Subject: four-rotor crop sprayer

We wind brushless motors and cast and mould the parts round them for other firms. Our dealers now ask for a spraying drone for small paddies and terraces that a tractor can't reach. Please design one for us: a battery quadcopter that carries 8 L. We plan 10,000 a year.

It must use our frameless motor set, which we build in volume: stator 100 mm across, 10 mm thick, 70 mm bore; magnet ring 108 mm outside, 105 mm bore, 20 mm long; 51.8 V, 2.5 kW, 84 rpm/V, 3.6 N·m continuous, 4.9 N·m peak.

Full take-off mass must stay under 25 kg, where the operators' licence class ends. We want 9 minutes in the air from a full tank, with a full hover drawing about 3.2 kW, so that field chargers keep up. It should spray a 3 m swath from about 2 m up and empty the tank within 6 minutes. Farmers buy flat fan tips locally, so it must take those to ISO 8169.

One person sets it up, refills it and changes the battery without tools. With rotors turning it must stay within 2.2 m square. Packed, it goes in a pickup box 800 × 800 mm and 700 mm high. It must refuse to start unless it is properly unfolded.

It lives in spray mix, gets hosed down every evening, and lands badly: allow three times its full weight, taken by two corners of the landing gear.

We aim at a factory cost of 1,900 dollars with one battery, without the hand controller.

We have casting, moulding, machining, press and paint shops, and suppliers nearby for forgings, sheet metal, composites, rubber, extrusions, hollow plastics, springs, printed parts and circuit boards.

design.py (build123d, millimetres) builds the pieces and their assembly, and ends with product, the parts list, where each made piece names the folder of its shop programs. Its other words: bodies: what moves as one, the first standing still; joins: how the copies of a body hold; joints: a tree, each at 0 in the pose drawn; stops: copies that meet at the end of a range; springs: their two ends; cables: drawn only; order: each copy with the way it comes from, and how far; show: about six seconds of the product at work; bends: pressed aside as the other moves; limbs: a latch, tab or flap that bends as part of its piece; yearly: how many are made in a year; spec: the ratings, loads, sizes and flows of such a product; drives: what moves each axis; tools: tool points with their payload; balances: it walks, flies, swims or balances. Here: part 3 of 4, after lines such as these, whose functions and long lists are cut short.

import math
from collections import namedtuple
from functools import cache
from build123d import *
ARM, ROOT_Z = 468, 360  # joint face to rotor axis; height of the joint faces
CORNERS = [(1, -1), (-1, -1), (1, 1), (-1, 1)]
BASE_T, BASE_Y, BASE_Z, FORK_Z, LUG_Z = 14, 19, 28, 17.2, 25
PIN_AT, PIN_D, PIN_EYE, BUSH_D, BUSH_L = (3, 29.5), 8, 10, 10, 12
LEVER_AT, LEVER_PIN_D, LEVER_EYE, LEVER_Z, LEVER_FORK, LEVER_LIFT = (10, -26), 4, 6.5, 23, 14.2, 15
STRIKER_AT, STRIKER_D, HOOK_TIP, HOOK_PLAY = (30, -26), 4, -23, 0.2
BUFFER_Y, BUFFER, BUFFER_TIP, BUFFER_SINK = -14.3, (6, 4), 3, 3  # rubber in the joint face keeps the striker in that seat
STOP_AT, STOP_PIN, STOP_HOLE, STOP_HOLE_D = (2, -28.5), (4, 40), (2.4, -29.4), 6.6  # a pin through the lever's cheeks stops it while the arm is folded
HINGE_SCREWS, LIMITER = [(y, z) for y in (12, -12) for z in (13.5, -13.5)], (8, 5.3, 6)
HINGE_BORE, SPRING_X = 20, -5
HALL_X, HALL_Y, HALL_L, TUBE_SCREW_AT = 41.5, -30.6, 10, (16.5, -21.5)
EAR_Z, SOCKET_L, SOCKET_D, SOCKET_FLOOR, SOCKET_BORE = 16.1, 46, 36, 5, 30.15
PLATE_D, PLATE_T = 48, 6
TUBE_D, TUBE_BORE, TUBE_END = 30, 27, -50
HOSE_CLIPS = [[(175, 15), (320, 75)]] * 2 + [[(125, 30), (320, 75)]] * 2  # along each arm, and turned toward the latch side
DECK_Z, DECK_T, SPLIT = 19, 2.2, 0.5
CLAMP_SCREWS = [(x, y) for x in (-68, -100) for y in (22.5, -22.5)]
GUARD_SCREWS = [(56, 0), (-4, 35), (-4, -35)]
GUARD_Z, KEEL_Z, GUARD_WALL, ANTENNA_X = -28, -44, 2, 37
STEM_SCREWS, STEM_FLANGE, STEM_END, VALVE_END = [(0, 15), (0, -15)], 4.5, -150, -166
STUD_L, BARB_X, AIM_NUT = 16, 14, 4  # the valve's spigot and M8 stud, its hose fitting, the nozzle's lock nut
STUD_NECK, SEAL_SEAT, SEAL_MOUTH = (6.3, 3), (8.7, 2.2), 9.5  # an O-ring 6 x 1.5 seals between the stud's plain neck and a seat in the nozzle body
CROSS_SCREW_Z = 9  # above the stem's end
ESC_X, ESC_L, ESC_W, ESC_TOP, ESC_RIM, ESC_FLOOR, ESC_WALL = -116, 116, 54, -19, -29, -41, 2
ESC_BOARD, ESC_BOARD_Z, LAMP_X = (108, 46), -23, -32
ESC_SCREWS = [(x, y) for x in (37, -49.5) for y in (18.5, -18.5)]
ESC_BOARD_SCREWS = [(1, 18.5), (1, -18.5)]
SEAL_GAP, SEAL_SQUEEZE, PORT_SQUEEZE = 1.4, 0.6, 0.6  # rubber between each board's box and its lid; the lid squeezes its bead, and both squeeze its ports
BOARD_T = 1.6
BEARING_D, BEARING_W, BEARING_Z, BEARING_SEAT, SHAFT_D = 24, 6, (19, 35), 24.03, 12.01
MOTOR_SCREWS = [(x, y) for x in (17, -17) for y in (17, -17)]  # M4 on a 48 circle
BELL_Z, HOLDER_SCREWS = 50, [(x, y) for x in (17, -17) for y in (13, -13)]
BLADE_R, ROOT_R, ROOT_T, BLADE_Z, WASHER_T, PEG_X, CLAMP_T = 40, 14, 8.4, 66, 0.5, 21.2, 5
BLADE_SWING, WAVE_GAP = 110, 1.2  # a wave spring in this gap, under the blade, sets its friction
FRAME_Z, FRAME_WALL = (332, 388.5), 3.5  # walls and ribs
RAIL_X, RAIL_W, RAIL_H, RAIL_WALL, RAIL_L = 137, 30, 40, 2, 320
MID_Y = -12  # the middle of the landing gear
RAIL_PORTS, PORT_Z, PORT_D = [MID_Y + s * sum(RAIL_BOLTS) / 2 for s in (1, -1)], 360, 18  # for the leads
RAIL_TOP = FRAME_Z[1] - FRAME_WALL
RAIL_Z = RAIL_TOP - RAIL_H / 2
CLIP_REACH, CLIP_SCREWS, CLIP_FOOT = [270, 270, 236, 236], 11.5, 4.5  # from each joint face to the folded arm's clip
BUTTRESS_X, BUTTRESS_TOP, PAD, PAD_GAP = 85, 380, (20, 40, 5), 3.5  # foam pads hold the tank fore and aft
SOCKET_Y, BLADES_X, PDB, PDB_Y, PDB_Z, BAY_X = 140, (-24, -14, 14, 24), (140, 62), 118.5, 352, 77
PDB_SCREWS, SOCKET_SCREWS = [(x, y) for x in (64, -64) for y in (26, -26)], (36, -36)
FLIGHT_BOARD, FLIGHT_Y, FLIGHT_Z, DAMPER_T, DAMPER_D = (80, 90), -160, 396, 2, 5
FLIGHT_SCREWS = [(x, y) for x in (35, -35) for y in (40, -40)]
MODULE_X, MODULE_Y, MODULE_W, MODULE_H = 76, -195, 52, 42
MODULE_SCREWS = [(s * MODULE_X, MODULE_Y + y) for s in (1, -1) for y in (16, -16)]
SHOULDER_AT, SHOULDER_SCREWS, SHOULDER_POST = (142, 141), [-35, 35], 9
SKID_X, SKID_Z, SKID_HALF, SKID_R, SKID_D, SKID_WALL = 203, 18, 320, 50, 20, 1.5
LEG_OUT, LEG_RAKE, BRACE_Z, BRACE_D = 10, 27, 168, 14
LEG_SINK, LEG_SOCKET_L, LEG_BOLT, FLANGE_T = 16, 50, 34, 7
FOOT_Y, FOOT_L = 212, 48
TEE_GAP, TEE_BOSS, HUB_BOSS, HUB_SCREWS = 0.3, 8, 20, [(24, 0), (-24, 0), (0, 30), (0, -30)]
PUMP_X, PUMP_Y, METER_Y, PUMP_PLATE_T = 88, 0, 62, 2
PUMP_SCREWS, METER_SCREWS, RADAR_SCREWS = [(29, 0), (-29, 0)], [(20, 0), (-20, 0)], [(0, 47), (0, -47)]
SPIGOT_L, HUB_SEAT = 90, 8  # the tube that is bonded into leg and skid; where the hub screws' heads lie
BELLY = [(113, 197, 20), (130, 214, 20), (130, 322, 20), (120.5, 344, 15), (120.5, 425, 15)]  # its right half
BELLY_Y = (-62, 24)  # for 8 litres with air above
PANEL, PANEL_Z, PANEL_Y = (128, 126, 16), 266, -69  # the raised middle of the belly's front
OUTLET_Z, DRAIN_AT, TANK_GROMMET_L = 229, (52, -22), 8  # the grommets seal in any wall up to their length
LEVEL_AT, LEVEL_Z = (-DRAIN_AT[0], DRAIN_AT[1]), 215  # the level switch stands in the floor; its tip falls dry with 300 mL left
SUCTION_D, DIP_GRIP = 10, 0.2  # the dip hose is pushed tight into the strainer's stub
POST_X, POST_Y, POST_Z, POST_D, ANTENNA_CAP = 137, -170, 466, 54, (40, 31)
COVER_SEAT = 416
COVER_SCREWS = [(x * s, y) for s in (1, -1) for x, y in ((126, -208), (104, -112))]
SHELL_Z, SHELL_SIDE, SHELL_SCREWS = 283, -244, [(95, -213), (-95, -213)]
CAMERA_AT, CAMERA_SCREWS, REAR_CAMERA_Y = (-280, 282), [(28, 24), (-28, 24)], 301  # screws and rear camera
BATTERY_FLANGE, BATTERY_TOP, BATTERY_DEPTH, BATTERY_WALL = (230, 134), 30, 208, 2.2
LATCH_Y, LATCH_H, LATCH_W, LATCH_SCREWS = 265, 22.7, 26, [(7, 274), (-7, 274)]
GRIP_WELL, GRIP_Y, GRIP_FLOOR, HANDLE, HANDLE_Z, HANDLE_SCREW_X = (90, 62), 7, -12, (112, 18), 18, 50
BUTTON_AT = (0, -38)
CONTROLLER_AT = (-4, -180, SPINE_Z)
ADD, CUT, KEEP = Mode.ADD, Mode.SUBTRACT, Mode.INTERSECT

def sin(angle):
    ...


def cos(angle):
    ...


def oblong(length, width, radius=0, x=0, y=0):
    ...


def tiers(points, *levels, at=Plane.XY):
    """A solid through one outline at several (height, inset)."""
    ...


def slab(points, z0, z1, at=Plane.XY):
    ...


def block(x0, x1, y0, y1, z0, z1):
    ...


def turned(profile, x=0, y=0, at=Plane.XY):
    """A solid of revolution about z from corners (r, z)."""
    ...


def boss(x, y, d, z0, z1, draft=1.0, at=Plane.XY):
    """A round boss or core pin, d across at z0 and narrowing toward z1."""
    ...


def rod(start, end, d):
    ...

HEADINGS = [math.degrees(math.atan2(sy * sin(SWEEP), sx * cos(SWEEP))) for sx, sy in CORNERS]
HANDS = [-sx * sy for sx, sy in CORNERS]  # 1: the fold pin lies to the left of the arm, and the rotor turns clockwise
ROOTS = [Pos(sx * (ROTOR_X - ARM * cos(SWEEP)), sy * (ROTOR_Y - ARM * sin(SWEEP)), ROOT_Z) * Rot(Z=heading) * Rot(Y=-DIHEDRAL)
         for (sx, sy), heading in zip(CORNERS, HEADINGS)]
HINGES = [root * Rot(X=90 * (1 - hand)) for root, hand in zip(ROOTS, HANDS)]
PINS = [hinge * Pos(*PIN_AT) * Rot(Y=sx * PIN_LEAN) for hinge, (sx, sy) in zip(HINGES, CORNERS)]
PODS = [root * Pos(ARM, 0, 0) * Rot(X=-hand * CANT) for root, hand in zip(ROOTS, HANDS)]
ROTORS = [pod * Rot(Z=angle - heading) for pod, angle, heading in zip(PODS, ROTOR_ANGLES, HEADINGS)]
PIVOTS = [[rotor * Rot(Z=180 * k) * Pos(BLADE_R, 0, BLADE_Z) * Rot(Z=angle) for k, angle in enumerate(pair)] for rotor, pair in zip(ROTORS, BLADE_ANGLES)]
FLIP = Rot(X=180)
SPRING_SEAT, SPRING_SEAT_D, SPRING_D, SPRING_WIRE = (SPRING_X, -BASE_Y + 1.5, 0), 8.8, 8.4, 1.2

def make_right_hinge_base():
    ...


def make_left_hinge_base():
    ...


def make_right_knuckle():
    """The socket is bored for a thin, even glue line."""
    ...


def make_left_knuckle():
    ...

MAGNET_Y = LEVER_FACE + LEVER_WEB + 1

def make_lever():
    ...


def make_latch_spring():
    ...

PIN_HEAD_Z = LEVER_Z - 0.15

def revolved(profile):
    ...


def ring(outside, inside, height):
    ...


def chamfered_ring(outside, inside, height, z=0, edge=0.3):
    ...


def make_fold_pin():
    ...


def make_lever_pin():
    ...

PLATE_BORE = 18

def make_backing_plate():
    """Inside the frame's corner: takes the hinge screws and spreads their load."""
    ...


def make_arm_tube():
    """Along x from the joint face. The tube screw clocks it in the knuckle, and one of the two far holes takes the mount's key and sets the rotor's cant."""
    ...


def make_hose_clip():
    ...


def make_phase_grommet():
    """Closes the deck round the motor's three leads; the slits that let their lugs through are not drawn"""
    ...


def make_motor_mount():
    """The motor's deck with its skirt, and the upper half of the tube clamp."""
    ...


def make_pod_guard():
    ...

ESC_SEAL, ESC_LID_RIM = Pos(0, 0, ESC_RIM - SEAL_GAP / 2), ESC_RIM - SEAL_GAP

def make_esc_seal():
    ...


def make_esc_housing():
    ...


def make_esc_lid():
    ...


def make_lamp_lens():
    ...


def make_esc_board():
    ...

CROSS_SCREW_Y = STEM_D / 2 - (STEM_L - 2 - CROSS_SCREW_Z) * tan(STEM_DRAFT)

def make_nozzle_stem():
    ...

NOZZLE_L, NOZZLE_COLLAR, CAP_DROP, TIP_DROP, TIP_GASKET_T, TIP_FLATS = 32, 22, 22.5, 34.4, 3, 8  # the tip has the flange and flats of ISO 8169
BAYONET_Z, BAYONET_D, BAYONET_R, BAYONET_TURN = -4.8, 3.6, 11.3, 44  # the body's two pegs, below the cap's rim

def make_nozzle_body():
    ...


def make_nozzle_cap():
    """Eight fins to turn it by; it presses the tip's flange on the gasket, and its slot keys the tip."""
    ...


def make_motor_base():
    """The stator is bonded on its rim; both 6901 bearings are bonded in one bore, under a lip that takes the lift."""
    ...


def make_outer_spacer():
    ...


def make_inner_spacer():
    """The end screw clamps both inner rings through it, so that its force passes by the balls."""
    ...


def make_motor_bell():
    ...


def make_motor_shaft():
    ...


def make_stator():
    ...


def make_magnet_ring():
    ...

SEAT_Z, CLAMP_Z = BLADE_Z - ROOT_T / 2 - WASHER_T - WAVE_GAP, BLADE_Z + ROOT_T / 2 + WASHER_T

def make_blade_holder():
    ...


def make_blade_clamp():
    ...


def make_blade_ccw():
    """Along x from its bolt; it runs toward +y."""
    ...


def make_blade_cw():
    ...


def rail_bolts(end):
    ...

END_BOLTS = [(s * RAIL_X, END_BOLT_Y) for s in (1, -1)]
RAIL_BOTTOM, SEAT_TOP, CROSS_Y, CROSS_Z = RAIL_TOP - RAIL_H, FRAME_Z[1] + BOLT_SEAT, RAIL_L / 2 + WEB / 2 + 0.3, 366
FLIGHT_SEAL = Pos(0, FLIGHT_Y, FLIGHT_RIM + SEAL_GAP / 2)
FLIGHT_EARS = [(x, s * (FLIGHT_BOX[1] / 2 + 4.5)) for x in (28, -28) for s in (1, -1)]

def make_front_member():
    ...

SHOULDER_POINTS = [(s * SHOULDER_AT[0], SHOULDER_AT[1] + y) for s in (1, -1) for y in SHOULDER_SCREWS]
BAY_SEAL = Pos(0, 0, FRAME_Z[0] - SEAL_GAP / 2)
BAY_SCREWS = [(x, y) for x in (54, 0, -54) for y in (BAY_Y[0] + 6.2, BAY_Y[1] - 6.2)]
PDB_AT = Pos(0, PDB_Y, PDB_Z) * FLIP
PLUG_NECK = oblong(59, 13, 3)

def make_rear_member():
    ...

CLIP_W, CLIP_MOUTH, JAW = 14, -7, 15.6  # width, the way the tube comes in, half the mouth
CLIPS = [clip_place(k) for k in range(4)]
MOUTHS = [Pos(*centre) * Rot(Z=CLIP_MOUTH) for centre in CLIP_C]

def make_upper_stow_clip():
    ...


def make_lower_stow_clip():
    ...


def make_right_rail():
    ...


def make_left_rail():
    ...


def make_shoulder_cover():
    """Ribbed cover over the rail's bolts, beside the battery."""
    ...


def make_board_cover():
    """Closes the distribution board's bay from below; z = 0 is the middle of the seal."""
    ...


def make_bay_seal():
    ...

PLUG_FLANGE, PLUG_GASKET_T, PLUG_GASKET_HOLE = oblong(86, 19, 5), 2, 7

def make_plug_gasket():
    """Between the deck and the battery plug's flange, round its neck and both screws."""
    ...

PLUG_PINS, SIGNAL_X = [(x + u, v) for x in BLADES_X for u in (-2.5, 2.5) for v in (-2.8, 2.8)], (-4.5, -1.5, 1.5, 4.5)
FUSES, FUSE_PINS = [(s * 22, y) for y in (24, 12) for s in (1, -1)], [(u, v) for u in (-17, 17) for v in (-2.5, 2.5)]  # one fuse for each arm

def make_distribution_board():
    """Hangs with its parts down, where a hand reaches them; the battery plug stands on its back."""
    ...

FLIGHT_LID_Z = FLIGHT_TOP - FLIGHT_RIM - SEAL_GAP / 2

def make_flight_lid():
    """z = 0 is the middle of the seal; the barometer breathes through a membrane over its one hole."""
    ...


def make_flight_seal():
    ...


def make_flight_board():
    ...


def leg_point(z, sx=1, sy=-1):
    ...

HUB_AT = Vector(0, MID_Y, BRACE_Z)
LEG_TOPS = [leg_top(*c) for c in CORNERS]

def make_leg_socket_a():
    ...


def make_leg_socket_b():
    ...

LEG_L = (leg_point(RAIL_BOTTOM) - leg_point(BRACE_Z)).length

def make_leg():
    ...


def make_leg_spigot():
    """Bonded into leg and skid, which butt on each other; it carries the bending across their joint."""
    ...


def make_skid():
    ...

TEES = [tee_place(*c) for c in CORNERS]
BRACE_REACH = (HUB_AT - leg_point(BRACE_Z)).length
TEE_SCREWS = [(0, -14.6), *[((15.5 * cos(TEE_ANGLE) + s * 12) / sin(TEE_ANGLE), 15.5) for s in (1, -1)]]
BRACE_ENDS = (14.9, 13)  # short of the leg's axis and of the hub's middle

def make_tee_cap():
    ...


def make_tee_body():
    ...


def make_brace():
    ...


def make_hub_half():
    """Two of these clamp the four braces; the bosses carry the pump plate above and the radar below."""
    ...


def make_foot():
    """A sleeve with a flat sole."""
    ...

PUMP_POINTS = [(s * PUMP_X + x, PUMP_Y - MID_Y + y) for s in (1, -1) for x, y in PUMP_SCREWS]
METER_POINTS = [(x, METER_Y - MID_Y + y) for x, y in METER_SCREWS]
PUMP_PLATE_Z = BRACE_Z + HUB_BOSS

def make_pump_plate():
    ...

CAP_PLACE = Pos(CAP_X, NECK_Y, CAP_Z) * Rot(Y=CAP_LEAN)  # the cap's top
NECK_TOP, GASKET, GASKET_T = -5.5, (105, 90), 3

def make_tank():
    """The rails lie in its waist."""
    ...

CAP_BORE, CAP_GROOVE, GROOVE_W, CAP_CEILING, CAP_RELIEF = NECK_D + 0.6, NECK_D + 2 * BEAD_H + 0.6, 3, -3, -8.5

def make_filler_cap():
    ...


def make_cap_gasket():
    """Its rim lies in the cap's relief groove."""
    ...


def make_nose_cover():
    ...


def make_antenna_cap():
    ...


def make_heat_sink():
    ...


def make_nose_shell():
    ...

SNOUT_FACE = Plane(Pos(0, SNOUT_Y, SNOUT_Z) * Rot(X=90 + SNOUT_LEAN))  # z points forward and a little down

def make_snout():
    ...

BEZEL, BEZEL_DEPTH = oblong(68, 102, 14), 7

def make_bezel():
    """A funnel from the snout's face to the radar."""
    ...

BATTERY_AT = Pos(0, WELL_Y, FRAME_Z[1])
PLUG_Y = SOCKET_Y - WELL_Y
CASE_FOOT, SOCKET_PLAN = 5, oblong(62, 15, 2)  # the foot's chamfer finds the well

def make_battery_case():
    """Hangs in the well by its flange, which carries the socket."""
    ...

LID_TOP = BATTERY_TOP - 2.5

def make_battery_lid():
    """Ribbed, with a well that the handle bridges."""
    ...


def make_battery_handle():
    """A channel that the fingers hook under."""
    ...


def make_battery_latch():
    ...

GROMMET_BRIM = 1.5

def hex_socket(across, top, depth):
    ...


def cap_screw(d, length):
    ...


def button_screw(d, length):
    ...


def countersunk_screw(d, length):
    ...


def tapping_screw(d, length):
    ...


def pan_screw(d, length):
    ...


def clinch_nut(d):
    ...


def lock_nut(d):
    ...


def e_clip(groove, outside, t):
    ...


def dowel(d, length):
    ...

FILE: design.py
def make_bush():
    bore, r = PIN_D / 2 + 0.02, BUSH_D / 2
    return revolved([(bore, 1), (7.5, 1), (7.5, 0), (r, 0), (r, 1 - BUSH_L), (bore, 1 - BUSH_L)])


def disc(d, h):
    return revolved([(0, 0), (d / 2, 0), (d / 2, h), (0, h)])


def make_hinge_grommet():
    """Lines a hinge's bore with a rounded mouth, over which the leads slide as the arm folds."""
    r = HINGE_BORE / 2 + 0.5
    with BuildPart() as p:
        add(ring(2 * r, 14, SOCKET_FLOOR - 0.2))
        fillet(p.edges().filter_by(GeomType.CIRCLE).group_by(Axis.Z)[0].sort_by(SortBy.RADIUS)[0], 3)
    return p.part


def make_hinge_buffer():
    """Its taper leaves the rubber room in its seat when the arm is pressed home."""
    d, h = BUFFER
    return revolved([(0, 0), (d / 2, 0), (d / 2, 1), (BUFFER_TIP / 2, h), (0, h)])


def make_bumper():
    return revolved([(0, 0), (3, 0), (2.7, 0.9), (1.6, 1.7), (0, 2)])


def fitting(start, end, hose=8):
    """A hose barb with its union nut, which ends at end."""
    return [rod(start, end, hose - 2), hex_socket(hose + 2.5, -1, 6).moved(Plane(end, z_dir=Vector(end) - Vector(start)).location)]


def make_valve():
    """Spigot into the stem, outlet below, the coil toward the body and the hose fitting outward; z = 0 is its top."""
    h = STEM_END - VALVE_END
    (neck, length), top = STUD_NECK, -h - AIM_NUT
    with BuildPart() as p:
        add([slab(oblong(49, 20, 5, -5.5), -h, 0) - block(-40, -9, -20, 20, -9, 1), rod((-30, 0, -5.5), (-9, 0, -5.5), 19),
             *fitting((BARB_X, 0, 0), (BARB_X, 0, 14))])
        add([rod((0, 0, STUD_L), (0, 0, -h - STUD_L), 8), rod((2, -11.5, -h / 2), (2, 11.5, -h / 2), 6)])
        add(turned([(neck / 2, top), (5, top), (5, top - length), (neck / 2, top - length)]), mode=CUT)
        add([block(2 - a, 2 + a, y, y + 1, -h / 2 - b, b - h / 2) for y in (-11.5, 10.5) for a, b in ((1.8, 0.35), (0.35, 1.8))], mode=CUT)  # its cover screws
        add([rod((BARB_X, 0, 14), (BARB_X, 0, -6), 4), rod((BARB_X, 0, -6), (0, 0, -6), 4), rod((0, 0, -4), (0, 0, -h - STUD_L), 4),
             rod((0, -5, CROSS_SCREW_Z), (0, 5, CROSS_SCREW_Z), 3)], mode=CUT)
    return p.part


def make_aim_nut():
    with BuildPart() as p:
        add(hex_socket(14, AIM_NUT - 1, AIM_NUT - 1))
        add(rod((0, 0, 0), (0, 0, AIM_NUT), 8), mode=CUT)
    return p.part


def o_ring(bore, cord):
    with BuildPart() as p:
        Torus((bore + cord) / 2, cord / 2)
    return p.part


def make_spray_tip():
    with BuildPart() as p:
        add(turned([(2, 0), (7.5, 0), (7.5, -2), (6, -2), (5.6, -7), (0.5, -7), (0.5, -5.5), (2, -4)]))
        add([block(-7, 7, -0.6, 0.6, -8, -6), *[block(-7, 7, y, y + 4, -8, -2) for y in (TIP_FLATS / 2, -TIP_FLATS / 2 - 4)]], mode=CUT)
    return p.part


def make_rod_antenna():
    return revolved([(0, 11), (3, 11), (3, 0), (6.5, 0), (6.5, -8), (5, -10), (5, -88), (3.5, -91), (0, -91)])


def make_gap_pad():
    """Squeezed by a fifth between board and housing."""
    with BuildPart() as p:
        add(slab(oblong(26, 42, 2, 19), 0, 2.5))
    return p.part


def make_tank_pad():
    with BuildPart() as p:
        add(slab(oblong(*PAD[:2], 2), 0, PAD[2]))
    return p.part


def make_damper():
    """The screw tightens on its sleeve, and the board floats in the rubber."""
    r, top = DAMPER_D / 2, BOARD_T + DAMPER_T
    return revolved([(1.5, -DAMPER_T), (3.5, -DAMPER_T), (4, 0), (r, 0), (r, BOARD_T), (4, BOARD_T), (3.5, top), (1.5, top)])


def make_pump_body():
    """Hangs by its flange; one outlet points forward, the other and the inlet aft."""
    with BuildPart() as p:
        add([slab(oblong(70, 24, 10), -6, 0), turned([(0, 0), (23, 0), (23, -20), (21, -22), (17, -54), (14, -57), (0, -57)])])
        add([*fitting((0, 0, -14), (0, -34, -14)), *[solid for s in (1, -1) for solid in fitting((s * 9, 0, -14), (s * 9, 34, -14))]])
        add([rod((0, 0, -24), (0, 0, -58), 24.6), *[rod((x, y, 0), (x, y, -7), 4.5) for x, y in PUMP_SCREWS]], mode=CUT)
    return p.part


def make_pump_rotor():
    return revolved([(0, -24.2), (12.2, -24.2), (12.2, -56), (0, -56)])


def make_flow_meter():
    with BuildPart() as p:
        add([slab(oblong(52, 16, 7), -6, 0), turned([(0, 0), (15, 0), (15, -40), (12, -43), (0, -43)]), *fitting((0, 0, -32), (24, 0, -32)),
             *fitting((0, 0, -32), (-24, 0, -32)), *fitting((0, 0, -34), (0, 0, -52), 10)])
        add([rod((x, y, 0), (x, y, -7), 4) for x, y in METER_SCREWS], mode=CUT)
    return p.part


def grommet(hole, bore, wall, lip=1.0):
    """A rubber top hat, a little larger than its hole; its brim lies on z = 0."""
    r, far = hole / 2 + 0.25, -wall
    back = [(r + lip, far), (r - 0.5, far - 2.5), (bore / 2, far - 2.5)] if lip else [(bore / 2, far)]
    return revolved([(bore / 2, GROMMET_BRIM), (r + 2, GROMMET_BRIM), (r + 2, 0), (r, 0), (r, far), *back])


def make_breather():
    """Its skirt lies under the cap's air holes: suction lifts it, and the liquid shuts it. The relief slit in its stem is not drawn"""
    skirt = [(3.1, CAP_CEILING - 0.6), (7, CAP_CEILING - 0.4), (7.4, CAP_CEILING), (8.4, CAP_CEILING), (7.6, CAP_CEILING - 1), (0, CAP_CEILING - 1.8)]
    return revolved([(0, 3.5), (2.4, 3.5), (4, 1), (3.1, 1), *skirt])


BARB_AT = -GROMMET_BRIM - TANK_GROMMET_L  # a stub swells its grommet against the wall and behind it, and its barb lies beyond the grommet's end


def make_strainer():
    """Its barbed stub is pushed through a grommet, along +y; the bowl hangs below it."""
    with BuildPart() as p:
        add(turned([(0, 2), (8.5, 2), (8.5, BARB_AT), (9.6, BARB_AT), (7.8, BARB_AT - 3.5), (0, BARB_AT - 3.5)], at=Plane.XZ))
        add([rod((0, 0, 0), (0, -26, 0), 27), rod((0, -3, -30), (0, -29, -30), 44), *fitting((0, -15, -50), (0, -15, -62), 10),
             block(-3, 3, -34, -28, -48, -12)])
        add([rod((0, 15, 0), (0, -15, 0), SUCTION_D - DIP_GRIP), rod((0, -15, 4), (0, -15, -63), 6)], mode=CUT)
    return p.part


LEVEL_SEAT, LEVEL_HEAD = BELLY[0][1] - GROMMET_BRIM, 8


def make_level_switch():
    """It senses at its tip."""
    tip = LEVEL_SEAT - LEVEL_Z
    return revolved([(0, LEVEL_HEAD), (8, LEVEL_HEAD), (9, LEVEL_HEAD - 1), (9, 0), (5.5, 0), (5.5, BARB_AT), (6.5, BARB_AT), (5, BARB_AT - 2.5), (5, tip), (0, tip)])


def make_drain_cock():
    """Shut; its flange is spin-welded under the tank's floor, and its wings hang below the pump plate."""
    with BuildPart() as p:
        add([turned([(0, 0), (12, 0), (12, -2.5), (8, -4), (8, -20), (4, -22), (4, -36), (0, -36)]), slab(oblong(24, 3, 1), -30, -22)])
        add([rod((0, 0, 0), (0, 0, -14), 10), rod((0, 0, -18), (0, 0, -36), 5)], mode=CUT)
    return p.part


def make_round_radar():
    with BuildPart() as p:
        add([turned([(0, 0), (38, 0), (41, -3), (41, -24), (39, -25), (39, -66), (36, -76), (28, -82), (0, -83)]), slab(oblong(14, 108, 6), -4, 0)])
        add([rod((x, y, 0), (x, y, -4), 3.8) for x, y in RADAR_SCREWS], mode=CUT)
    return p.part


def make_front_radar():
    with BuildPart() as p:
        add(slab(oblong(54, 80, 8), -BEZEL_DEPTH - 11, -BEZEL_DEPTH))
    return p.part


def make_camera():
    """Looks along -y from its face; a lens between two pairs of lamps."""
    with BuildPart() as p:
        add([slab(oblong(72, 38, 6, 0, 20), -16, 0, Plane.XZ), block(-20, 20, 15, 32, 6, 34), slab(oblong(66, 13, 4, 0, 21.5), 6, 9)])
        add([rod((0, 0, 21), (0, -3, 21), 24), *[slab(oblong(11, 24, 5, s * 22, 21), 0, 1, Plane.XZ) for s in (1, -1)]])
        add([rod((0, -1, 21), (0, -4, 21), 16), *[rod((s * 22, 0, z), (s * 22, -2, z), 5) for s in (1, -1) for z in (15, 27)],
             *[rod((x, y, 0), (x, y, 10), 3.2) for x, y in CAMERA_SCREWS]], mode=CUT)
    return p.part


def make_radio_module():
    with BuildPart() as p:
        add(slab(oblong(MODULE_W, MODULE_W, 3), 0, MODULE_H))
        add([rod((0, y, 0), (0, y, 8), 3) for y in (16, -16)], mode=CUT)
    return p.part


def make_gnss_antenna():
    return revolved([(0, 24), (13, 24), (15, 22), (15, 0), (0, 0)])


def make_cells():
    with BuildPart() as p:
        add(tiers(oblong(176, 84, 8), (0, 4), (4, 0), (190, 0)))
    return p.part


CONTACT_H, PILOT_H = 16, 11  # the signal pins meet last and part first; the pack's output is on only while they meet


def make_battery_socket():
    """The live half, in the pack: its sprung contacts lie deep in narrow slots."""
    with BuildPart() as p:
        add([slab(SOCKET_PLAN, 0, 19), slab(oblong(70, 15, 2), 2.5, 6)])
        for x in BLADES_X:
            add([block(x - 1.15, x + 1.15, -5.2, 5.2, 0, CONTACT_H + 1), tiers(oblong(4.7, 12.8, 0, x), (0, 0), (2, 1.2))], mode=CUT)
        add([rod((x, 0, 0), (x, 0, PILOT_H + 1), 1.9) for x in SIGNAL_X], mode=CUT)
    return p.part


PLUG_EARS, PLUG_TOP = RAIL_TOP - PDB_Z, FRAME_Z[1] - PDB_Z


def make_battery_plug():
    """The half on the airframe, dead without the pack. Its flange is screwed under the deck, which takes the force of plugging in."""
    with BuildPart() as p:
        add([slab(PLUG_NECK, 0, PLUG_TOP - 0.3), slab(PLUG_FLANGE, PLUG_EARS - 8, PLUG_EARS - SEAL_GAP)])
        add([*[rod((x, 0, PLUG_EARS - 8), (x, 0, PLUG_EARS), 7) for x in SOCKET_SCREWS], *[rod((x, 0, 1), (x, 0, PLUG_TOP + PILOT_H), 1.5) for x in SIGNAL_X]])
        add([tiers(oblong(2, 10, 0, x), (1, 0), (PLUG_TOP + CONTACT_H - 2, 0), (PLUG_TOP + CONTACT_H, 0.6)) for x in BLADES_X])
        add([rod((x, 0, PLUG_EARS - 7.5), (x, 0, PLUG_EARS), 3) for x in SOCKET_SCREWS], mode=CUT)
    return p.part


def make_arm_fuse():
    """Lies along x and stands on two feet, whose pins go through the board."""
    with BuildPart() as p:
        add([rod((-12, 0, 6), (12, 0, 6), 9.6), *[rod((s * 9, 0, 6), (s * 19, 0, 6), 10.3) for s in (1, -1)]])
        add([block(x - 1.5, x + 1.5, -4, 4, 0, 6) for x in (-17, 17)])
        add([rod((u, v, 0.5), (u, v, -BOARD_T), 1.6) for u, v in FUSE_PINS])
    return p.part


def make_battery_button():
    return revolved([(0, 1.8), (4.5, 1.8), (4.8, 1), (7, 1), (7.5, 0), (6, 0), (6, -14), (0, -14)])


def make_hand_controller():
    """Stands on its foot and leans back; z = 0 is the foot's sole."""
    face = Plane((0, 12, 44), x_dir=(1, 0, 0), z_dir=(0, -cos(30), sin(30)))
    with BuildPart() as p:
        add(tiers(oblong(172, 118, 14, 0, 57), (-38, 8), (-30, 0), (-5, 0), (0, 4), at=face))
        add(slab([(0, 0, 2), (70, 0, 2), (70, 44), (14, 50)], -74, 74, Plane.YZ))
        add(slab(oblong(128, 72, 3, 0, 45), -1, 1, face), mode=CUT)
        add([turned([(0, -1), (11, -1), (9, 3), (2.5, 4), (2.5, 11), (4.5, 12), (4.5, 17), (0, 18)], s * 58, 98, face) for s in (1, -1)])
        add([boss(x, y, 8, -1, 2, 5, face) for x, y in ((-32, 92), (32, 92), (0, 104), (-20, 104), (20, 104))])
    return p.part


# ---------------------------------------------------------------- Assembly

ARMS = range(4)
FRONT_ARMS, REAR_ARMS, SIDES = (0, 1), (2, 3), (1, -1)
ALONG_X = Rot(Y=90)  # turns z to x
ESCS = [pod * Pos(ESC_X, 0, 0) for pod in PODS]
BLADE_PLACES = [(k, place) for k in ARMS for place in PIVOTS[k]]
HOSE_RINGS = [[ROOTS[k] * Pos(s, 0, 0) * Rot(X=-HANDS[k] * turn) * ALONG_X * Rot(Z=90) for s, turn in HOSE_CLIPS[k]] for k in ARMS]
CAMERAS = [Pos(0, *CAMERA_AT), Pos(0, REAR_CAMERA_Y, FRAME_Z[0] + 6) * FLIP]
PLATE_PLACE = Pos(0, MID_Y, PUMP_PLATE_Z)

PUMPS = [Pos(s * PUMP_X, PUMP_Y, PUMP_PLATE_Z) for s in SIDES]
RAIL_BOLT_POINTS = rail_bolts(-1) + rail_bolts(1)
BRACES = [Plane(HUB_AT, z_dir=leg_point(BRACE_Z, *c) - HUB_AT).location * Pos(0, 0, BRACE_ENDS[1]) for c in CORNERS]
FEET = [Pos(sx * SKID_X, MID_Y + sy * FOOT_Y, SKID_Z) * Rot(X=90) for sx, sy in CORNERS]
NOZZLES = [pod * Pos(0, 0, VALVE_END) for pod in PODS]
UPRIGHT_PINS = [pin * Rot(X=90 - 90 * hand) for pin, hand in zip(PINS, HANDS)]
FANS = [nozzle * Rot(Z=-heading) for nozzle, heading in zip(NOZZLES, HEADINGS)]  # x runs across the flight path
RIGHT_ARMS, LEFT_ARMS = (0, 2), (1, 3)
PLATE_X, PORT_Y = -BASE_T - FRAME_WALL - PLATE_T, PANEL_Y - GROMMET_BRIM
GRIP_AT = BATTERY_AT * Pos(0, GRIP_Y, 2.5 + HANDLE_Z)
PADS = [Pos(x, y + s * PAD_GAP, (FRAME_Z[0] + BUTTRESS_TOP) / 2) * Rot(X=s * 89.4) for y, s in zip(BELLY_Y, (-1, 1)) for x in (BUTTRESS_X, -BUTTRESS_X)]

if __name__ == "__main__":
    right_base, left_base, right_knuckle, left_knuckle = make_right_hinge_base(), make_left_hinge_base(), make_right_knuckle(), make_left_knuckle()
    backing_plate, lever, bumper = make_backing_plate(), make_lever(), make_bumper()
    fold_pin, lever_pin, latch_spring, bush = make_fold_pin(), make_lever_pin(), make_latch_spring(), make_bush()
    arm_tube, hose_clip, motor_mount, pod_guard = make_arm_tube(), make_hose_clip(), make_motor_mount(), make_pod_guard()
    esc_housing, esc_lid, esc_board, lamp_lens, gap_pad = make_esc_housing(), make_esc_lid(), make_esc_board(), make_lamp_lens(), make_gap_pad()
    stem, valve, nozzle_body, nozzle_cap, spray_tip, rod_antenna = make_nozzle_stem(), make_valve(), make_nozzle_body(), make_nozzle_cap(), make_spray_tip(), make_rod_antenna()
    motor_base, stator, magnet_ring, bell, shaft = make_motor_base(), make_stator(), make_magnet_ring(), make_motor_bell(), make_motor_shaft()
    outer_spacer, inner_spacer, upper_clip, lower_clip = make_outer_spacer(), make_inner_spacer(), make_upper_stow_clip(), make_lower_stow_clip()
    holder, clamp, blade_cw, blade_ccw = make_blade_holder(), make_blade_clamp(), make_blade_cw(), make_blade_ccw()
    shoulder, socket_a, socket_b, leg, skid = make_shoulder_cover(), make_leg_socket_a(), make_leg_socket_b(), make_leg(), make_skid()
    tee_cap, tee_body, brace, hub_half, foot = make_tee_cap(), make_tee_body(), make_brace(), make_hub_half(), make_foot()
    pump_body, pump_rotor, camera, module, sink = make_pump_body(), make_pump_rotor(), make_camera(), make_radio_module(), make_heat_sink()
    antenna_cap, gnss_antenna, phase_grommet, arm_grommet = make_antenna_cap(), make_gnss_antenna(), make_phase_grommet(), grommet(PLATE_BORE, 14,
            PLATE_T + FRAME_WALL, 0)
    damper, tank_pad, valve_seal, crush_sleeve = make_damper(), make_tank_pad(), o_ring(6, 1.5), ring(*LIMITER[:2], SEAT_TOP - RAIL_BOTTOM - RAIL_WALL)
    outer_ring, inner_ring = chamfered_ring(BEARING_D, 16.2, BEARING_W), chamfered_ring(15.8, 12, BEARING_W)
    friction_washer, wave_spring, blade_sleeve = ring(22, 10.2, WASHER_T), ring(20, 10.5, WAVE_GAP), ring(10, 6.2, CLAMP_Z - SEAT_Z)
    wide_washer, tip_gasket, arm_fuse = ring(15, 5.3, 1.2), ring(15, 5, TIP_GASKET_T), make_arm_fuse()
    limiter, buffer, hinge_grommet, rail_grommet = ring(*LIMITER), make_hinge_buffer(), make_hinge_grommet(), grommet(PORT_D, 14, RAIL_WALL)
    esc_seal, aim_nut, leg_spigot, m4_clinch, m5_clinch = make_esc_seal(), make_aim_nut(), make_leg_spigot(), clinch_nut(4), clinch_nut(5)
    striker, stop_pin, magnet, hall_switch = dowel(STRIKER_D, 28), dowel(*STOP_PIN), disc(4, 2), disc(5, HALL_L)
    fold_clip, lever_clip, m4_nut, m5_nut, m6_nut = e_clip(7, 14, 0.9), e_clip(3.2, 7, 0.6), lock_nut(4), lock_nut(5), lock_nut(6)
    m3x8, m4x8, m4x12, m4x16, m4x35, m5x16, m5x18, m5x65 = (cap_screw(*size) for size in ((3, 8), (4, 8), (4, 12), (4, 16), (4, 35), (5, 16), (5, 18), (5, 65)))
    holder_screw, end_screw, blade_bolt, socket_screw = button_screw(4, 10), button_screw(5, 10), countersunk_screw(6, 25), countersunk_screw(3, 10)
    tube_screw, cross_screw, st29x6, st35x13 = button_screw(4, 8), pan_screw(3, 10), tapping_screw(2.9, 6.5), tapping_screw(3.5, 13)
    st29x9, st29x13, st29x16, st35x9, st35x16 = (tapping_screw(*size) for size in ((2.9, 9.5), (2.9, 13), (2.9, 16), (3.5, 9.5), (3.5, 16)))

    assembly = Compound(children=[
        Pos(0, 0, 0) * make_front_member(),  # Front member-1
        Pos(0, 0, 0) * make_rear_member(),  # Rear member-1
        Pos(RAIL_X, 0, RAIL_Z) * make_right_rail(),  # Right rail-1
        Pos(-RAIL_X, 0, RAIL_Z) * make_left_rail(),  # Left rail-1
        *[place * tank_pad for place in PADS],  # Tank pad
        *[Pos(x, y, RAIL_BOTTOM + RAIL_WALL) * crush_sleeve for x, y in RAIL_BOLT_POINTS],  # Crush sleeve
        *[Pos(x, y, RAIL_TOP) * limiter for x, y in END_BOLTS],  # Deck limiter
        *[Pos(x, y, SEAT_TOP) * wide_washer for x, y in RAIL_BOLT_POINTS + END_BOLTS],  # Rail washer
        *[Pos(x, y, SEAT_TOP + 1.2) * m5x65 for x, y in RAIL_BOLT_POINTS],  # Rail bolt
        *[Pos(x, y, SEAT_TOP + 1.2) * m5x16 for x, y in END_BOLTS],  # End bolt
        *[Pos(x, y, RAIL_TOP - RAIL_WALL) * FLIP * m5_clinch for x, y in END_BOLTS],  # End nut
        *[Pos(s * (RAIL_X - RAIL_W / 2), y, PORT_Z) * Rot(Y=-90 * s) * rail_grommet for s in SIDES for y in RAIL_PORTS],  # Rail grommet
        *[Pos(x, y, RAIL_BOTTOM - FLANGE_T) * FLIP * m5_nut for x, y in RAIL_BOLT_POINTS],  # Rail nut
        *[CLIPS[k] * upper_clip for k in FRONT_ARMS],  # Upper stow clip
        *[CLIPS[k] * lower_clip for k in REAR_ARMS],  # Lower stow clip
        *[place * Pos(CLIP_FOOT, 0, s * CLIP_SCREWS) * ALONG_X * st29x13 for place in CLIPS for s in SIDES],  # Clip screw
        *[CLIPS[k] * MOUTHS[k] * Pos(9, s * (JAW + 0.04), 0) * Rot(X=90 * s) * bumper for k in ARMS for s in SIDES],  # Bumper
        *[Pos(s * SHOULDER_AT[0], SHOULDER_AT[1], FRAME_Z[1]) * shoulder for s in SIDES],  # Shoulder cover
        *[Pos(x, y, FRAME_Z[1] + SHOULDER_POST + 2) * st29x9 for x, y in SHOULDER_POINTS],  # Shoulder screw
        PDB_AT * make_distribution_board(),  # Distribution board-1
        *[PDB_AT * Pos(x, y, BOARD_T) * arm_fuse for x, y in FUSES],  # Arm fuse
        *[PDB_AT * Pos(x, y, BOARD_T) * st29x9 for x, y in PDB_SCREWS],  # Distribution screw
        Pos(0, SOCKET_Y, PDB_Z) * make_battery_plug(),  # Battery plug-1
        Pos(0, SOCKET_Y, RAIL_TOP - (SEAL_GAP + PLUG_GASKET_T) / 2) * make_plug_gasket(),  # Plug gasket-1
        *[Pos(x, SOCKET_Y, FRAME_Z[1] - 0.1) * socket_screw for x in SOCKET_SCREWS],  # Socket screw
        BAY_SEAL * make_bay_seal(),  # Bay seal-1
        BAY_SEAL * make_board_cover(),  # Board cover-1
        *[Pos(x, y, FRAME_Z[0] - 4) * FLIP * st29x13 for x, y in BAY_SCREWS],  # Bay screw
        *[Pos(x, FLIGHT_Y + y, FLIGHT_Z) * damper for x, y in FLIGHT_SCREWS],  # Damper
        Pos(0, FLIGHT_Y, FLIGHT_Z) * make_flight_board(),  # Flight board-1
        *[Pos(x, FLIGHT_Y + y, FLIGHT_Z + BOARD_T + DAMPER_T) * st29x13 for x, y in FLIGHT_SCREWS],  # Flight screw
        FLIGHT_SEAL * make_flight_seal(),  # Flight seal-1
        FLIGHT_SEAL * make_flight_lid(),  # Flight lid-1
        FLIGHT_SEAL * Pos(0, 0, FLIGHT_LID_Z) * disc(12, 0.3),  # Vent membrane-1
        *[FLIGHT_SEAL * Pos(x, y, SEAL_GAP / 2 + 3) * st29x9 for x, y in FLIGHT_EARS],  # Flight lid screw
        Pos(MODULE_X, MODULE_Y, FRAME_Z[1]) * module,  # Radio module-1
        Pos(-MODULE_X, MODULE_Y, FRAME_Z[1]) * module,  # RTK module-1
        *[Pos(x, y, RAIL_TOP) * FLIP * m3x8 for x, y in MODULE_SCREWS],  # Module screw
        *[Pos(s * MODULE_X, MODULE_Y, FRAME_Z[1] + MODULE_H) * sink for s in SIDES],  # Heat sink
        Pos(0, 0, 0) * make_nose_cover(),  # Nose cover-1
        *[Pos(x, y, COVER_SEAT - 2.5) * FLIP * st35x16 for x, y in COVER_SCREWS],  # Cover screw
        *[Pos(s * POST_X, POST_Y, POST_Z) * gnss_antenna for s in SIDES],  # Satellite antenna
        *[Pos(s * POST_X, POST_Y, POST_Z) * antenna_cap for s in SIDES],  # Antenna cap
        Pos(0, 0, 0) * make_snout(),  # Snout-1
        SNOUT_FACE.location * make_bezel(),  # Bezel-1
        SNOUT_FACE.location * make_front_radar(),  # Front radar-1
        Pos(0, 0, 0) * make_nose_shell(),  # Nose shell-1
        *[Pos(x, y, FRAME_Z[0] - 2) * FLIP * st35x16 for x, y in SHELL_SCREWS],  # Shell screw
        *[place * camera for place in CAMERAS],  # Camera
        *[place * Pos(x, y, 9) * st29x9 for place in CAMERAS for x, y in CAMERA_SCREWS],  # Camera screw
        Pos(0, 0, 0) * make_tank(),  # Tank-1
        CAP_PLACE * Pos(0, 0, CAP_CEILING - GASKET_T) * make_cap_gasket(),  # Cap gasket-1
        CAP_PLACE * make_filler_cap(),  # Filler cap-1
        CAP_PLACE * make_breather(),  # Breather-1
        Pos(0, PANEL_Y, OUTLET_Z) * Rot(X=90) * grommet(22, 16.4, TANK_GROMMET_L, 0),  # Outlet grommet-1
        Pos(0, PORT_Y, OUTLET_Z) * make_strainer(),  # Strainer-1
        Pos(*LEVEL_AT, BELLY[0][1]) * FLIP * grommet(16, 10.6, TANK_GROMMET_L, 0),  # Level grommet-1
        Pos(*LEVEL_AT, LEVEL_SEAT) * FLIP * make_level_switch(),  # Level switch-1
        Pos(*DRAIN_AT, BELLY[0][1]) * make_drain_cock(),  # Drain cock-1
        *[LEG_TOPS[k] * socket_a for k in (0, 3)],  # Leg socket A
        *[LEG_TOPS[k] * socket_b for k in (1, 2)],  # Leg socket B
        *[place * leg for place in LEG_TOPS],  # Leg
        *[place * Pos(0, 0, -LEG_L) * leg_spigot for place in LEG_TOPS],  # Leg spigot
        *[place * Pos(0, 13.5, -LEG_BOLT) * Rot(X=-90) * m4x35 for place in LEG_TOPS],  # Leg bolt
        *[place * Pos(0, -13.5, -LEG_BOLT) * Rot(X=90) * m4_nut for place in LEG_TOPS],  # Leg nut
        *[Pos(s * SKID_X, MID_Y, SKID_Z) * Rot(Z=90 - 90 * s) * skid for s in SIDES],  # Skid
        *[place * foot for place in FEET],  # Foot
        *[place * tee_cap for place in TEES],  # Tee cap
        *[place * tee_body for place in TEES],  # Tee body
        *[place * Pos(x, y, TEE_BOSS) * st29x16 for place in TEES for x, y in TEE_SCREWS],  # Tee screw
        *[place * brace for place in BRACES],  # Brace
        *[Pos(HUB_AT) * Rot(X=turn) * hub_half for turn in (0, 180)],  # Hub half
        PLATE_PLACE * make_pump_plate(),  # Pump plate-1
        Pos(HUB_AT) * Pos(0, 0, -HUB_BOSS) * make_round_radar(),  # Round radar-1
        *[Pos(HUB_AT) * Pos(x, y, -HUB_BOSS - 4) * FLIP * st35x13 for x, y in RADAR_SCREWS],  # Radar screw
        *[PLATE_PLACE * Pos(x, y, PUMP_PLATE_T) * m4_clinch for x, y in HUB_SCREWS + PUMP_POINTS],  # Plate nut
        *[Pos(HUB_AT) * Pos(x, y, -HUB_SEAT) * FLIP * m4x35 for x, y in HUB_SCREWS],  # Hub screw
        *[place * pump_body for place in PUMPS],  # Pump body
        *[place * pump_rotor for place in PUMPS],  # Pump rotor
        Pos(0, METER_Y, PUMP_PLATE_Z) * make_flow_meter(),  # Flow meter-1
        *[PLATE_PLACE * Pos(x, y, -6) * FLIP * m4x12 for x, y in PUMP_POINTS],  # Pump screw
        *[PLATE_PLACE * Pos(x, y, PUMP_PLATE_T) * m4x8 for x, y in METER_POINTS],  # Meter screw
        BATTERY_AT * make_battery_case(),  # Battery case-1
        BATTERY_AT * Pos(0, 0, BATTERY_WALL - BATTERY_DEPTH) * make_cells(),  # Cells-1
        BATTERY_AT * Pos(0, PLUG_Y, 0) * make_battery_socket(),  # Battery socket-1
        BATTERY_AT * Pos(0, 0, 2.5) * make_battery_lid(),  # Battery lid-1
        BATTERY_AT * Pos(*BUTTON_AT, 2.5 + LID_TOP) * make_battery_button(),  # Battery button-1
        GRIP_AT * make_battery_handle(),  # Battery handle-1
        *[GRIP_AT * Pos(s * HANDLE_SCREW_X, 0, 3) * st35x13 for s in SIDES],  # Handle screw
        Pos(0, LATCH_Y, FRAME_Z[1]) * make_battery_latch(),  # Battery latch-1
        *[Pos(x, y, FRAME_Z[1] + 3) * st29x9 for x, y in LATCH_SCREWS],  # Latch screw
        Pos(CONTROLLER_AT) * make_hand_controller(),  # Hand controller-1
        *[HINGES[k] * right_base for k in RIGHT_ARMS],  # Right hinge base
        *[HINGES[k] * left_base for k in LEFT_ARMS],  # Left hinge base
        *[place * Pos(PLATE_X, 0, 0) * Plane.YZ.location * backing_plate for place in HINGES],  # Backing plate
        *[place * Pos(PLATE_X, 0, 0) * Rot(Y=-90) * arm_grommet for place in HINGES],  # Arm grommet
        *[place * Pos(-5.5, y, z) * ALONG_X * m5x18 for place in HINGES for y, z in HINGE_SCREWS],  # Hinge screw
        *[place * Pos(PLATE_X + PLATE_T, y, z) * ALONG_X * limiter for place in HINGES for y, z in HINGE_SCREWS],  # Hinge limiter
        *[place * Pos(-0.2, 0, 0) * Rot(Y=-90) * hinge_grommet for place in HINGES],  # Base grommet
        *[place * Pos(*SPRING_SEAT) * Rot(X=90) * latch_spring for place in HINGES],  # Latch spring
        *[place * lever for place in HINGES],  # Lever
        *[HINGES[k] * Pos(*LEVER_AT) * Rot(X=90 - 90 * HANDS[k]) * Pos(0, 0, PIN_HEAD_Z) * lever_pin for k in ARMS],  # Lever pin
        *[HINGES[k] * Pos(*LEVER_AT) * Rot(X=90 - 90 * HANDS[k]) * Pos(0, 0, -PIN_HEAD_Z - 0.65) * lever_clip for k in ARMS],  # Lever clip
        *[place * Pos(*STOP_AT, -STOP_PIN[1] / 2) * stop_pin for place in HINGES],  # Stop pin
        *[place * Pos(0, 0, LUG_Z) * fold_pin for place in UPRIGHT_PINS],  # Fold pin
        *[place * Pos(0, 0, -LUG_Z - 1.05) * fold_clip for place in UPRIGHT_PINS],  # Fold clip
        *[HINGES[k] * right_knuckle for k in RIGHT_ARMS],  # Right knuckle
        *[HINGES[k] * left_knuckle for k in LEFT_ARMS],  # Left knuckle
        *[place * Rot(X=turn) * Pos(0, 0, EAR_Z) * bush for place in PINS for turn in (0, 180)],  # Bush
        *[place * Pos(*STRIKER_AT, -14) * striker for place in HINGES],  # Striker
        *[place * Pos(HALL_X, MAGNET_Y, 0) * Rot(X=90) * magnet for place in HINGES],  # Lock magnet
        *[place * Pos(HALL_X, HALL_Y, 0) * Rot(X=-90) * hall_switch for place in HINGES],  # Hall switch
        *[place * Pos(BUFFER_SINK, BUFFER_Y, 0) * Rot(Y=-90) * buffer for place in HINGES],  # Hinge buffer
        *[place * Pos(0.2, 0, 0) * ALONG_X * hinge_grommet for place in HINGES],  # Knuckle grommet
        *[place * arm_tube for place in HINGES],  # Arm tube
        *[place * Pos(*TUBE_SCREW_AT) * Rot(X=90) * tube_screw for place in HINGES],  # Tube screw
        *[place * hose_clip for pair in HOSE_RINGS for place in pair],  # Hose clip
        *[place * motor_mount for place in PODS],  # Motor mount
        *[place * phase_grommet for place in PODS],  # Phase grommet
        *[place * esc_housing for place in ESCS],  # Controller housing
        *[place * Pos(x, y, 7) * m4x16 for place in PODS for x, y in CLAMP_SCREWS],  # Clamp screw
        *[place * Pos(0, 0, ESC_BOARD_Z) * gap_pad for place in ESCS],  # Gap pad
        *[place * Pos(0, 0, ESC_BOARD_Z) * FLIP * esc_board for place in ESCS],  # Controller board
        *[place * Pos(x, y, ESC_BOARD_Z - BOARD_T) * FLIP * st29x6 for place in ESCS for x, y in ESC_BOARD_SCREWS],  # Board screw
        *[place * ESC_SEAL * esc_seal for place in ESCS],  # Controller seal
        *[place * esc_lid for place in ESCS],  # Controller lid
        *[place * Pos(LAMP_X, 0, ESC_FLOOR) * lamp_lens for place in ESCS],  # Lamp lens
        *[place * Pos(x, y, ESC_BOARD_Z - BOARD_T - 2) * FLIP * st29x9 for place in ESCS for x, y in ESC_SCREWS],  # Controller screw
        *[place * pod_guard for place in PODS],  # Pod guard
        *[place * Pos(x, y, SPLIT - 2) * FLIP * st35x9 for place in PODS for x, y in GUARD_SCREWS],  # Guard screw
        *[PODS[k] * Pos(ANTENNA_X, 0, GUARD_Z) * rod_antenna for k in FRONT_ARMS],  # Rod antenna
        *[PODS[k] * Pos(ANTENNA_X, 0, GUARD_Z + GUARD_WALL) * m6_nut for k in FRONT_ARMS],  # Antenna nut
        *[place * Pos(0, 0, KEEL_Z) * stem for place in PODS],  # Nozzle stem
        *[place * Pos(x, y, KEEL_Z - STEM_FLANGE) * FLIP * st29x13 for place in PODS for x, y in STEM_SCREWS],  # Stem screw
        *[place * Pos(0, 0, STEM_END) * valve for place in PODS],  # Valve
        *[PODS[k] * Pos(0, 0, STEM_END + CROSS_SCREW_Z) * Rot(X=-90 * HANDS[k]) * Pos(0, 0, CROSS_SCREW_Y + 0.02) * cross_screw for k in ARMS],  # Cross screw
        *[place * Pos(0, 0, -AIM_NUT) * aim_nut for place in NOZZLES],  # Aim nut
        *[place * Pos(0, 0, -AIM_NUT - SEAL_SEAT[1] / 2) * valve_seal for place in NOZZLES],  # Valve seal
        *[place * Rot(Z=BAYONET_TURN / 2 - 90) * nozzle_body for place in FANS],  # Nozzle body
        *[place * Pos(0, 0, -TIP_DROP) * tip_gasket for place in FANS],  # Tip gasket
        *[place * Pos(0, 0, -TIP_DROP) * spray_tip for place in FANS],  # Spray tip
        *[place * Pos(0, 0, -CAP_DROP) * nozzle_cap for place in FANS],  # Nozzle cap
        *[place * motor_base for place in PODS],  # Motor base
        *[place * Pos(x, y, 15) * FLIP * m4x12 for place in PODS for x, y in MOTOR_SCREWS],  # Motor screw
        *[place * stator for place in PODS],  # Stator
        *[place * Pos(0, 0, z) * outer_ring for place in PODS for z in BEARING_Z],  # Bearing outer
        *[place * Pos(0, 0, BEARING_Z[0] + BEARING_W) * outer_spacer for place in PODS],  # Outer spacer
        *[place * Pos(0, 0, BEARING_Z[0] + BEARING_W) * inner_spacer for place in ROTORS],  # Inner spacer
        *[place * Pos(0, 0, z) * inner_ring for place in ROTORS for z in BEARING_Z],  # Bearing inner
        *[place * shaft for place in ROTORS],  # Motor shaft
        *[place * Pos(0, 0, BEARING_Z[0] - 1.2) * wide_washer for place in ROTORS],  # End washer
        *[place * Pos(0, 0, BEARING_Z[0] - 1.2) * FLIP * end_screw for place in ROTORS],  # End screw
        *[place * bell for place in ROTORS],  # Motor bell
        *[place * magnet_ring for place in ROTORS],  # Magnet ring
        *[place * holder for place in ROTORS],  # Blade holder
        *[place * Pos(x, y, BELL_Z + 3) * holder_screw for place in ROTORS for x, y in HOLDER_SCREWS],  # Holder screw
        *[place * Pos(s * BLADE_R, 0, SEAT_Z) * blade_sleeve for place in ROTORS for s in SIDES],  # Blade sleeve
        *[place * Pos(s * BLADE_R, 0, z) * friction_washer for place in ROTORS for s in SIDES for z in (SEAT_Z + WAVE_GAP, CLAMP_Z - WASHER_T)],  # Friction washer
        *[place * Pos(s * BLADE_R, 0, SEAT_Z) * wave_spring for place in ROTORS for s in SIDES],  # Wave spring
        *[place * blade_cw for k, place in BLADE_PLACES if HANDS[k] > 0],  # Blade CW
        *[place * blade_ccw for k, place in BLADE_PLACES if HANDS[k] < 0],  # Blade CCW
        *[place * Pos(0, 0, CLAMP_Z) * clamp for place in ROTORS],  # Blade clamp
        *[place * Pos(s * BLADE_R, 0, CLAMP_Z + CLAMP_T) * blade_bolt for place in ROTORS for s in SIDES],  # Blade bolt
    ])


# ---------------------------------------------------------------- Product

BLACK, GREY, GREEN, ORANGE, CARBON = "#1b1c1e plastic", "#878880 plastic", "#74866f plastic", "#f07a28 plastic", "#161719 plastic"
BLACK_PAINT, STEEL, RED, HOSE = "#1b1c1e paint", "stainless steel", "#b02a22 rubber", "#c4c6bd plastic"
NYLON, CAST = "PA6-GF30", "aluminium A380"
MOTOR = "frameless brushless outrunner motor 10010, 51.8 V 2.5 kW 84 rpm/V"
PUMP = "brushless motor 12 V 25 W with driver and diaphragm pump head, 1.5 L/min at 2.9 bar"


def made(name, material, finish, **more):
    return {name: {"folder": name.lower().replace(" ", "_"), "material": material, "finish": finish, **more}}


def bought(name, what, finish=None, material=None, grams=None, **more):
    given = {"finish": finish, "material": material, "grams": grams}
    return {name: {"bought": what, **{key: value for key, value in given.items() if value}, **more}}


def thread(male, d, pitch, start, end):
    return {"male": male, "d": d, "pitch": pitch, "from": list(start), "to": list(end)}


def tapped_holes(points, d, pitch, depth):
    return [thread(False, d, pitch, (x, y, 0), (x, y, depth)) for x, y in points]


PIECES = [
    made("Front member", NYLON, BLACK), made("Rear member", NYLON, BLACK), made("Right rail", "aluminium 6063-T6", BLACK_PAINT),
    made("Left rail", "aluminium 6063-T6", BLACK_PAINT),
    made("Upper stow clip", "PA6", BLACK), made("Lower stow clip", "PA6", BLACK), made("Shoulder cover", "ASA", GREEN), made("Board cover", "PC-ABS V0", BLACK),
    made("Flight lid", "PC-ABS V0", BLACK), made("Plug gasket", "foam", "black rubber"),  # closed-cell EPDM
    *[made(name, "rubber EPDM", "black rubber") for name in ("Bay seal", "Flight seal", "Controller seal")],
    made("Distribution board", "FR4", "green"), made("Flight board", "FR4", "green"), made("Controller board", "FR4", "green"),  # varnished, each in a sealed box
    made("Heat sink", "aluminium 6063-T6", "black anodised aluminium"), made("Nose cover", "ASA", GREY), made("Nose shell", "ASA", GREY),
    made("Snout", "ASA", GREY), made("Bezel", "ASA", ORANGE),
    made("Antenna cap", "ASA", "#a3a49d plastic"),
    made("Tank", "HDPE", "#e9e7dd plastic"), made("Filler cap", "PP", "#6e6660 plastic"), made("Cap gasket", "rubber EPDM", "black rubber"),
    made("Leg socket A", CAST, BLACK_PAINT), made("Leg socket B", CAST, BLACK_PAINT), made("Skid", "aluminium 6061-T4", BLACK_PAINT),
    made("Foot", "rubber EPDM", "#6b6558 rubber"),
    made("Tee cap", NYLON, BLACK), made("Tee body", NYLON, BLACK), made("Hub half", NYLON, BLACK), made("Pump plate", "aluminium 5052-H32", BLACK_PAINT),
    made("Battery case", "PC-ABS V0", "#3a3d3c plastic"), made("Battery lid", "PC-ABS V0", GREEN), made("Battery handle", "PC-ABS V0", GREEN),
    made("Battery latch", "acetal (POM)", BLACK),
    *[made(f"{side} {name}", CAST, BLACK_PAINT) for name in ("hinge base", "knuckle") for side in ("Right", "Left")],
    made("Backing plate", "aluminium 6061-T6", "aluminium"), made("Lever", CAST, BLACK_PAINT),
    made("Latch spring", "stainless steel 304", STEEL), made("Lever pin", "stainless steel 420", STEEL), made("Fold pin", "stainless steel 420", STEEL),
    made("Hose clip", "TPU", BLACK), made("Phase grommet", "rubber EPDM", "black rubber"), made("Motor mount", CAST, BLACK_PAINT),
    made("Controller housing", CAST, BLACK_PAINT), made("Controller lid", "PC", BLACK), made("Lamp lens", "PC", "clear"),
    made("Pod guard", "PA6", BLACK), made("Nozzle stem", NYLON, BLACK), made("Nozzle cap", "acetal (POM)", ORANGE),
    made("Nozzle body", "acetal (POM)", BLACK, threads=[thread(False, 8, 1.25, (0, 0, -AIM_NUT), (0, 0, -STUD_L - 1))]),
    made("Motor base", CAST, BLACK_PAINT), made("Motor bell", CAST, BLACK_PAINT), made("Motor shaft", "stainless steel 303", STEEL),
    *[made(f"{name} spacer", "aluminium 6061-T6", "aluminium") for name in ("Outer", "Inner")],
    made("Blade holder", CAST, BLACK_PAINT), made("Blade clamp", CAST, "#2c2d30 paint"), made("Blade CW", NYLON, "#333438 plastic"),
    made("Blade CCW", NYLON, "#333438 plastic"),
    bought("Arm tube", f"carbon fibre tube 30 x 27, cut to {ARM + TUBE_END - SOCKET_FLOOR} and drilled", CARBON, "carbon fibre", 85),
    bought("Leg", f"carbon fibre tube 20 x 17, cut to {LEG_L - LEG_SINK:.0f} and drilled", CARBON, "carbon fibre", 25),
    bought("Leg spigot", f"ground carbon fibre tube 16.9 x 13, cut to {SPIGOT_L}", CARBON, "carbon fibre", 13),
    bought("Brace", f"carbon fibre tube 14 x 12, cut to {BRACE_REACH - sum(BRACE_ENDS):.0f}", CARBON, "carbon fibre", 18),
    bought("Stator", MOTOR, "copper", "copper", 250),
    bought("Magnet ring", MOTOR, BLACK_PAINT, "steel", 115),
    bought("Bearing outer", "BEARING 6901"), bought("Bearing inner", "BEARING 6901"),
    bought("Bush", "flanged plain bush 8 x 10 x 12, PTFE-lined bronze", "brass", "phosphor bronze", 3.6),
    bought("Striker", "hardened stainless dowel pin 4 x 28, ISO 8734", STEEL, "stainless steel 420", 2.7), bought("Lock magnet", "MAGNET 4x2"),
    bought("Stop pin", "hardened stainless dowel pin 4 x 40, ISO 8734", STEEL, "stainless steel 420", 3.9),
    bought("Damper", "silicone damping grommet with bonded sleeve for M3", "#8fa5c0 rubber", "silicone", 0.3),
    bought("Tank pad", "self-adhesive EPDM foam pad 20 x 40 x 5", "black rubber", "foam", 0.6),

    bought("Crush sleeve", "aluminium spacer sleeve 5.3 x 8 x 44", "aluminium", "aluminium", 3.4),
    *[bought(name, "stainless compression limiter 5.3 x 8 x 6", STEEL, "stainless steel 304", 1.3) for name in ("Hinge limiter", "Deck limiter")],
    bought("Aim nut", "thin nylon lock nut M8, 14 across flats", BLACK, "PA6", 0.6, threads=[thread(False, 8, 1.25, (0, 0, AIM_NUT), (0, 0, 0))]),
    bought("Vent membrane", "self-adhesive vent membrane 12, acrylic copolymer on nylon", "white plastic", "acrylic", 0.1),
    bought("Valve seal", "ORING 6x1.5", "black rubber", "rubber FKM"),
    bought("Wave spring", "stainless wave spring 10.5 x 20, free height 2.4, 80 N at 1.2", STEEL, "stainless steel 304", 0.5),
    bought("Bumper", "rubber bumper 6 x 2", "black rubber", "rubber EPDM", 0.1),
    bought("Hall switch", "Hall switch 5 x 10, 3.3 V, on at 30 mT, potted", BLACK, "PBT", 1), bought("Fold clip", "DIN6799 7"), bought("Lever clip", "DIN6799 3.2"),
    bought("Friction washer", "acetal washer 10.2 x 22 x 0.5", "white plastic", "acetal (POM)", 0.2),
    bought("Blade sleeve", "stainless spacer sleeve 6.2 x 10 x 10.6", STEEL, "stainless steel 304", 4),
    *[bought(name, "wide stainless washer 5.3 x 15 x 1.2, DIN 9021", STEEL, "stainless steel 304", 1.5) for name in ("End washer", "Rail washer")],
    bought("Gap pad", "thermal gap pad 26 x 42 x 2.5, 5 W/mK, one side adhesive", "#8fa5c0 rubber", "silicone", 8),
    bought("Valve", "solenoid spray valve 12 V 3 W, normally shut, with union nut and adjustable O-ring stud M8", BLACK, "PA6", 55,
           threads=[thread(False, 3, 0.5, (0, -4, CROSS_SCREW_Z), (0, 4, CROSS_SCREW_Z)),
                    thread(True, 8, 1.25, (0, 0, VALVE_END - STEM_END - STUD_L), (0, 0, VALVE_END - STEM_END))]),
    bought("Spray tip", "flat fan spray tip 110-01, stainless orifice", ORANGE, "acetal (POM)", 2),
    bought("Tip gasket", "nozzle gasket 5 x 15 x 3", "black rubber", "rubber FKM", 0.9),
    bought("Rod antenna", "rod antenna 2.4 / 5.8 GHz with M6 stud", BLACK, "TPU", 14, threads=[thread(True, 6, 1, (0, 0, 11), (0, 0, 0))]),
    bought("Pump body", PUMP, "#2a2b2d plastic", "PA6", 270),
    bought("Pump rotor", PUMP, BLACK_PAINT, "steel", 60),
    bought("Flow meter", "electromagnetic flow meter 0.25 to 5 L/min, 12 V", BLACK, "PA6", 110, threads=tapped_holes(METER_SCREWS, 4, 0.7, -6)),
    bought("Strainer", "tank outlet strainer, 50 mesh, push-in", "#3a3a3c plastic", "PP", 45),
    bought("Level switch", "liquid level switch 5 V, push-in", "#55565a plastic", "PP", 12),
    bought("Drain cock", "spin-weld drain cock 10", "#e9e7dd plastic", "HDPE", 7),
    *[bought(name, what, "black rubber", "rubber EPDM", grams) for name, what, grams in (
        ("Outlet grommet", "top-hat tank grommet 22 x 17, for walls of 2 to 7", 2.5), ("Level grommet", "top-hat tank grommet 16 x 11, for walls of 2 to 7", 1.6),
        ("Arm grommet", "split cable grommet and strain relief sleeve 18 x 14", 2), ("Rail grommet", "cable grommet 18 x 14", 1.2),
        ("Base grommet", "bell-mouthed cable grommet 20 x 14", 1), ("Knuckle grommet", "bell-mouthed cable grommet 20 x 14", 1),
        ("Hinge buffer", "conical rubber buffer 6 x 4, 90 Shore A", 0.1),
        ("Breather", "umbrella breather and safety relief valve, lets air in at 0.005 bar and out at 0.02 bar", 0.5))],
    bought("Round radar", "all-round radar 24 GHz, 12 V 12 W", "#55575a plastic", "PC", 420),
    bought("Front radar", "radar module 24 GHz, 12 V 4 W", "#5b5b60 plastic", "PC", 70),
    bought("Camera", "sealed camera module with lamps and coaxial video output, 12 V 5 W", "#111113 plastic", "PC", 75),
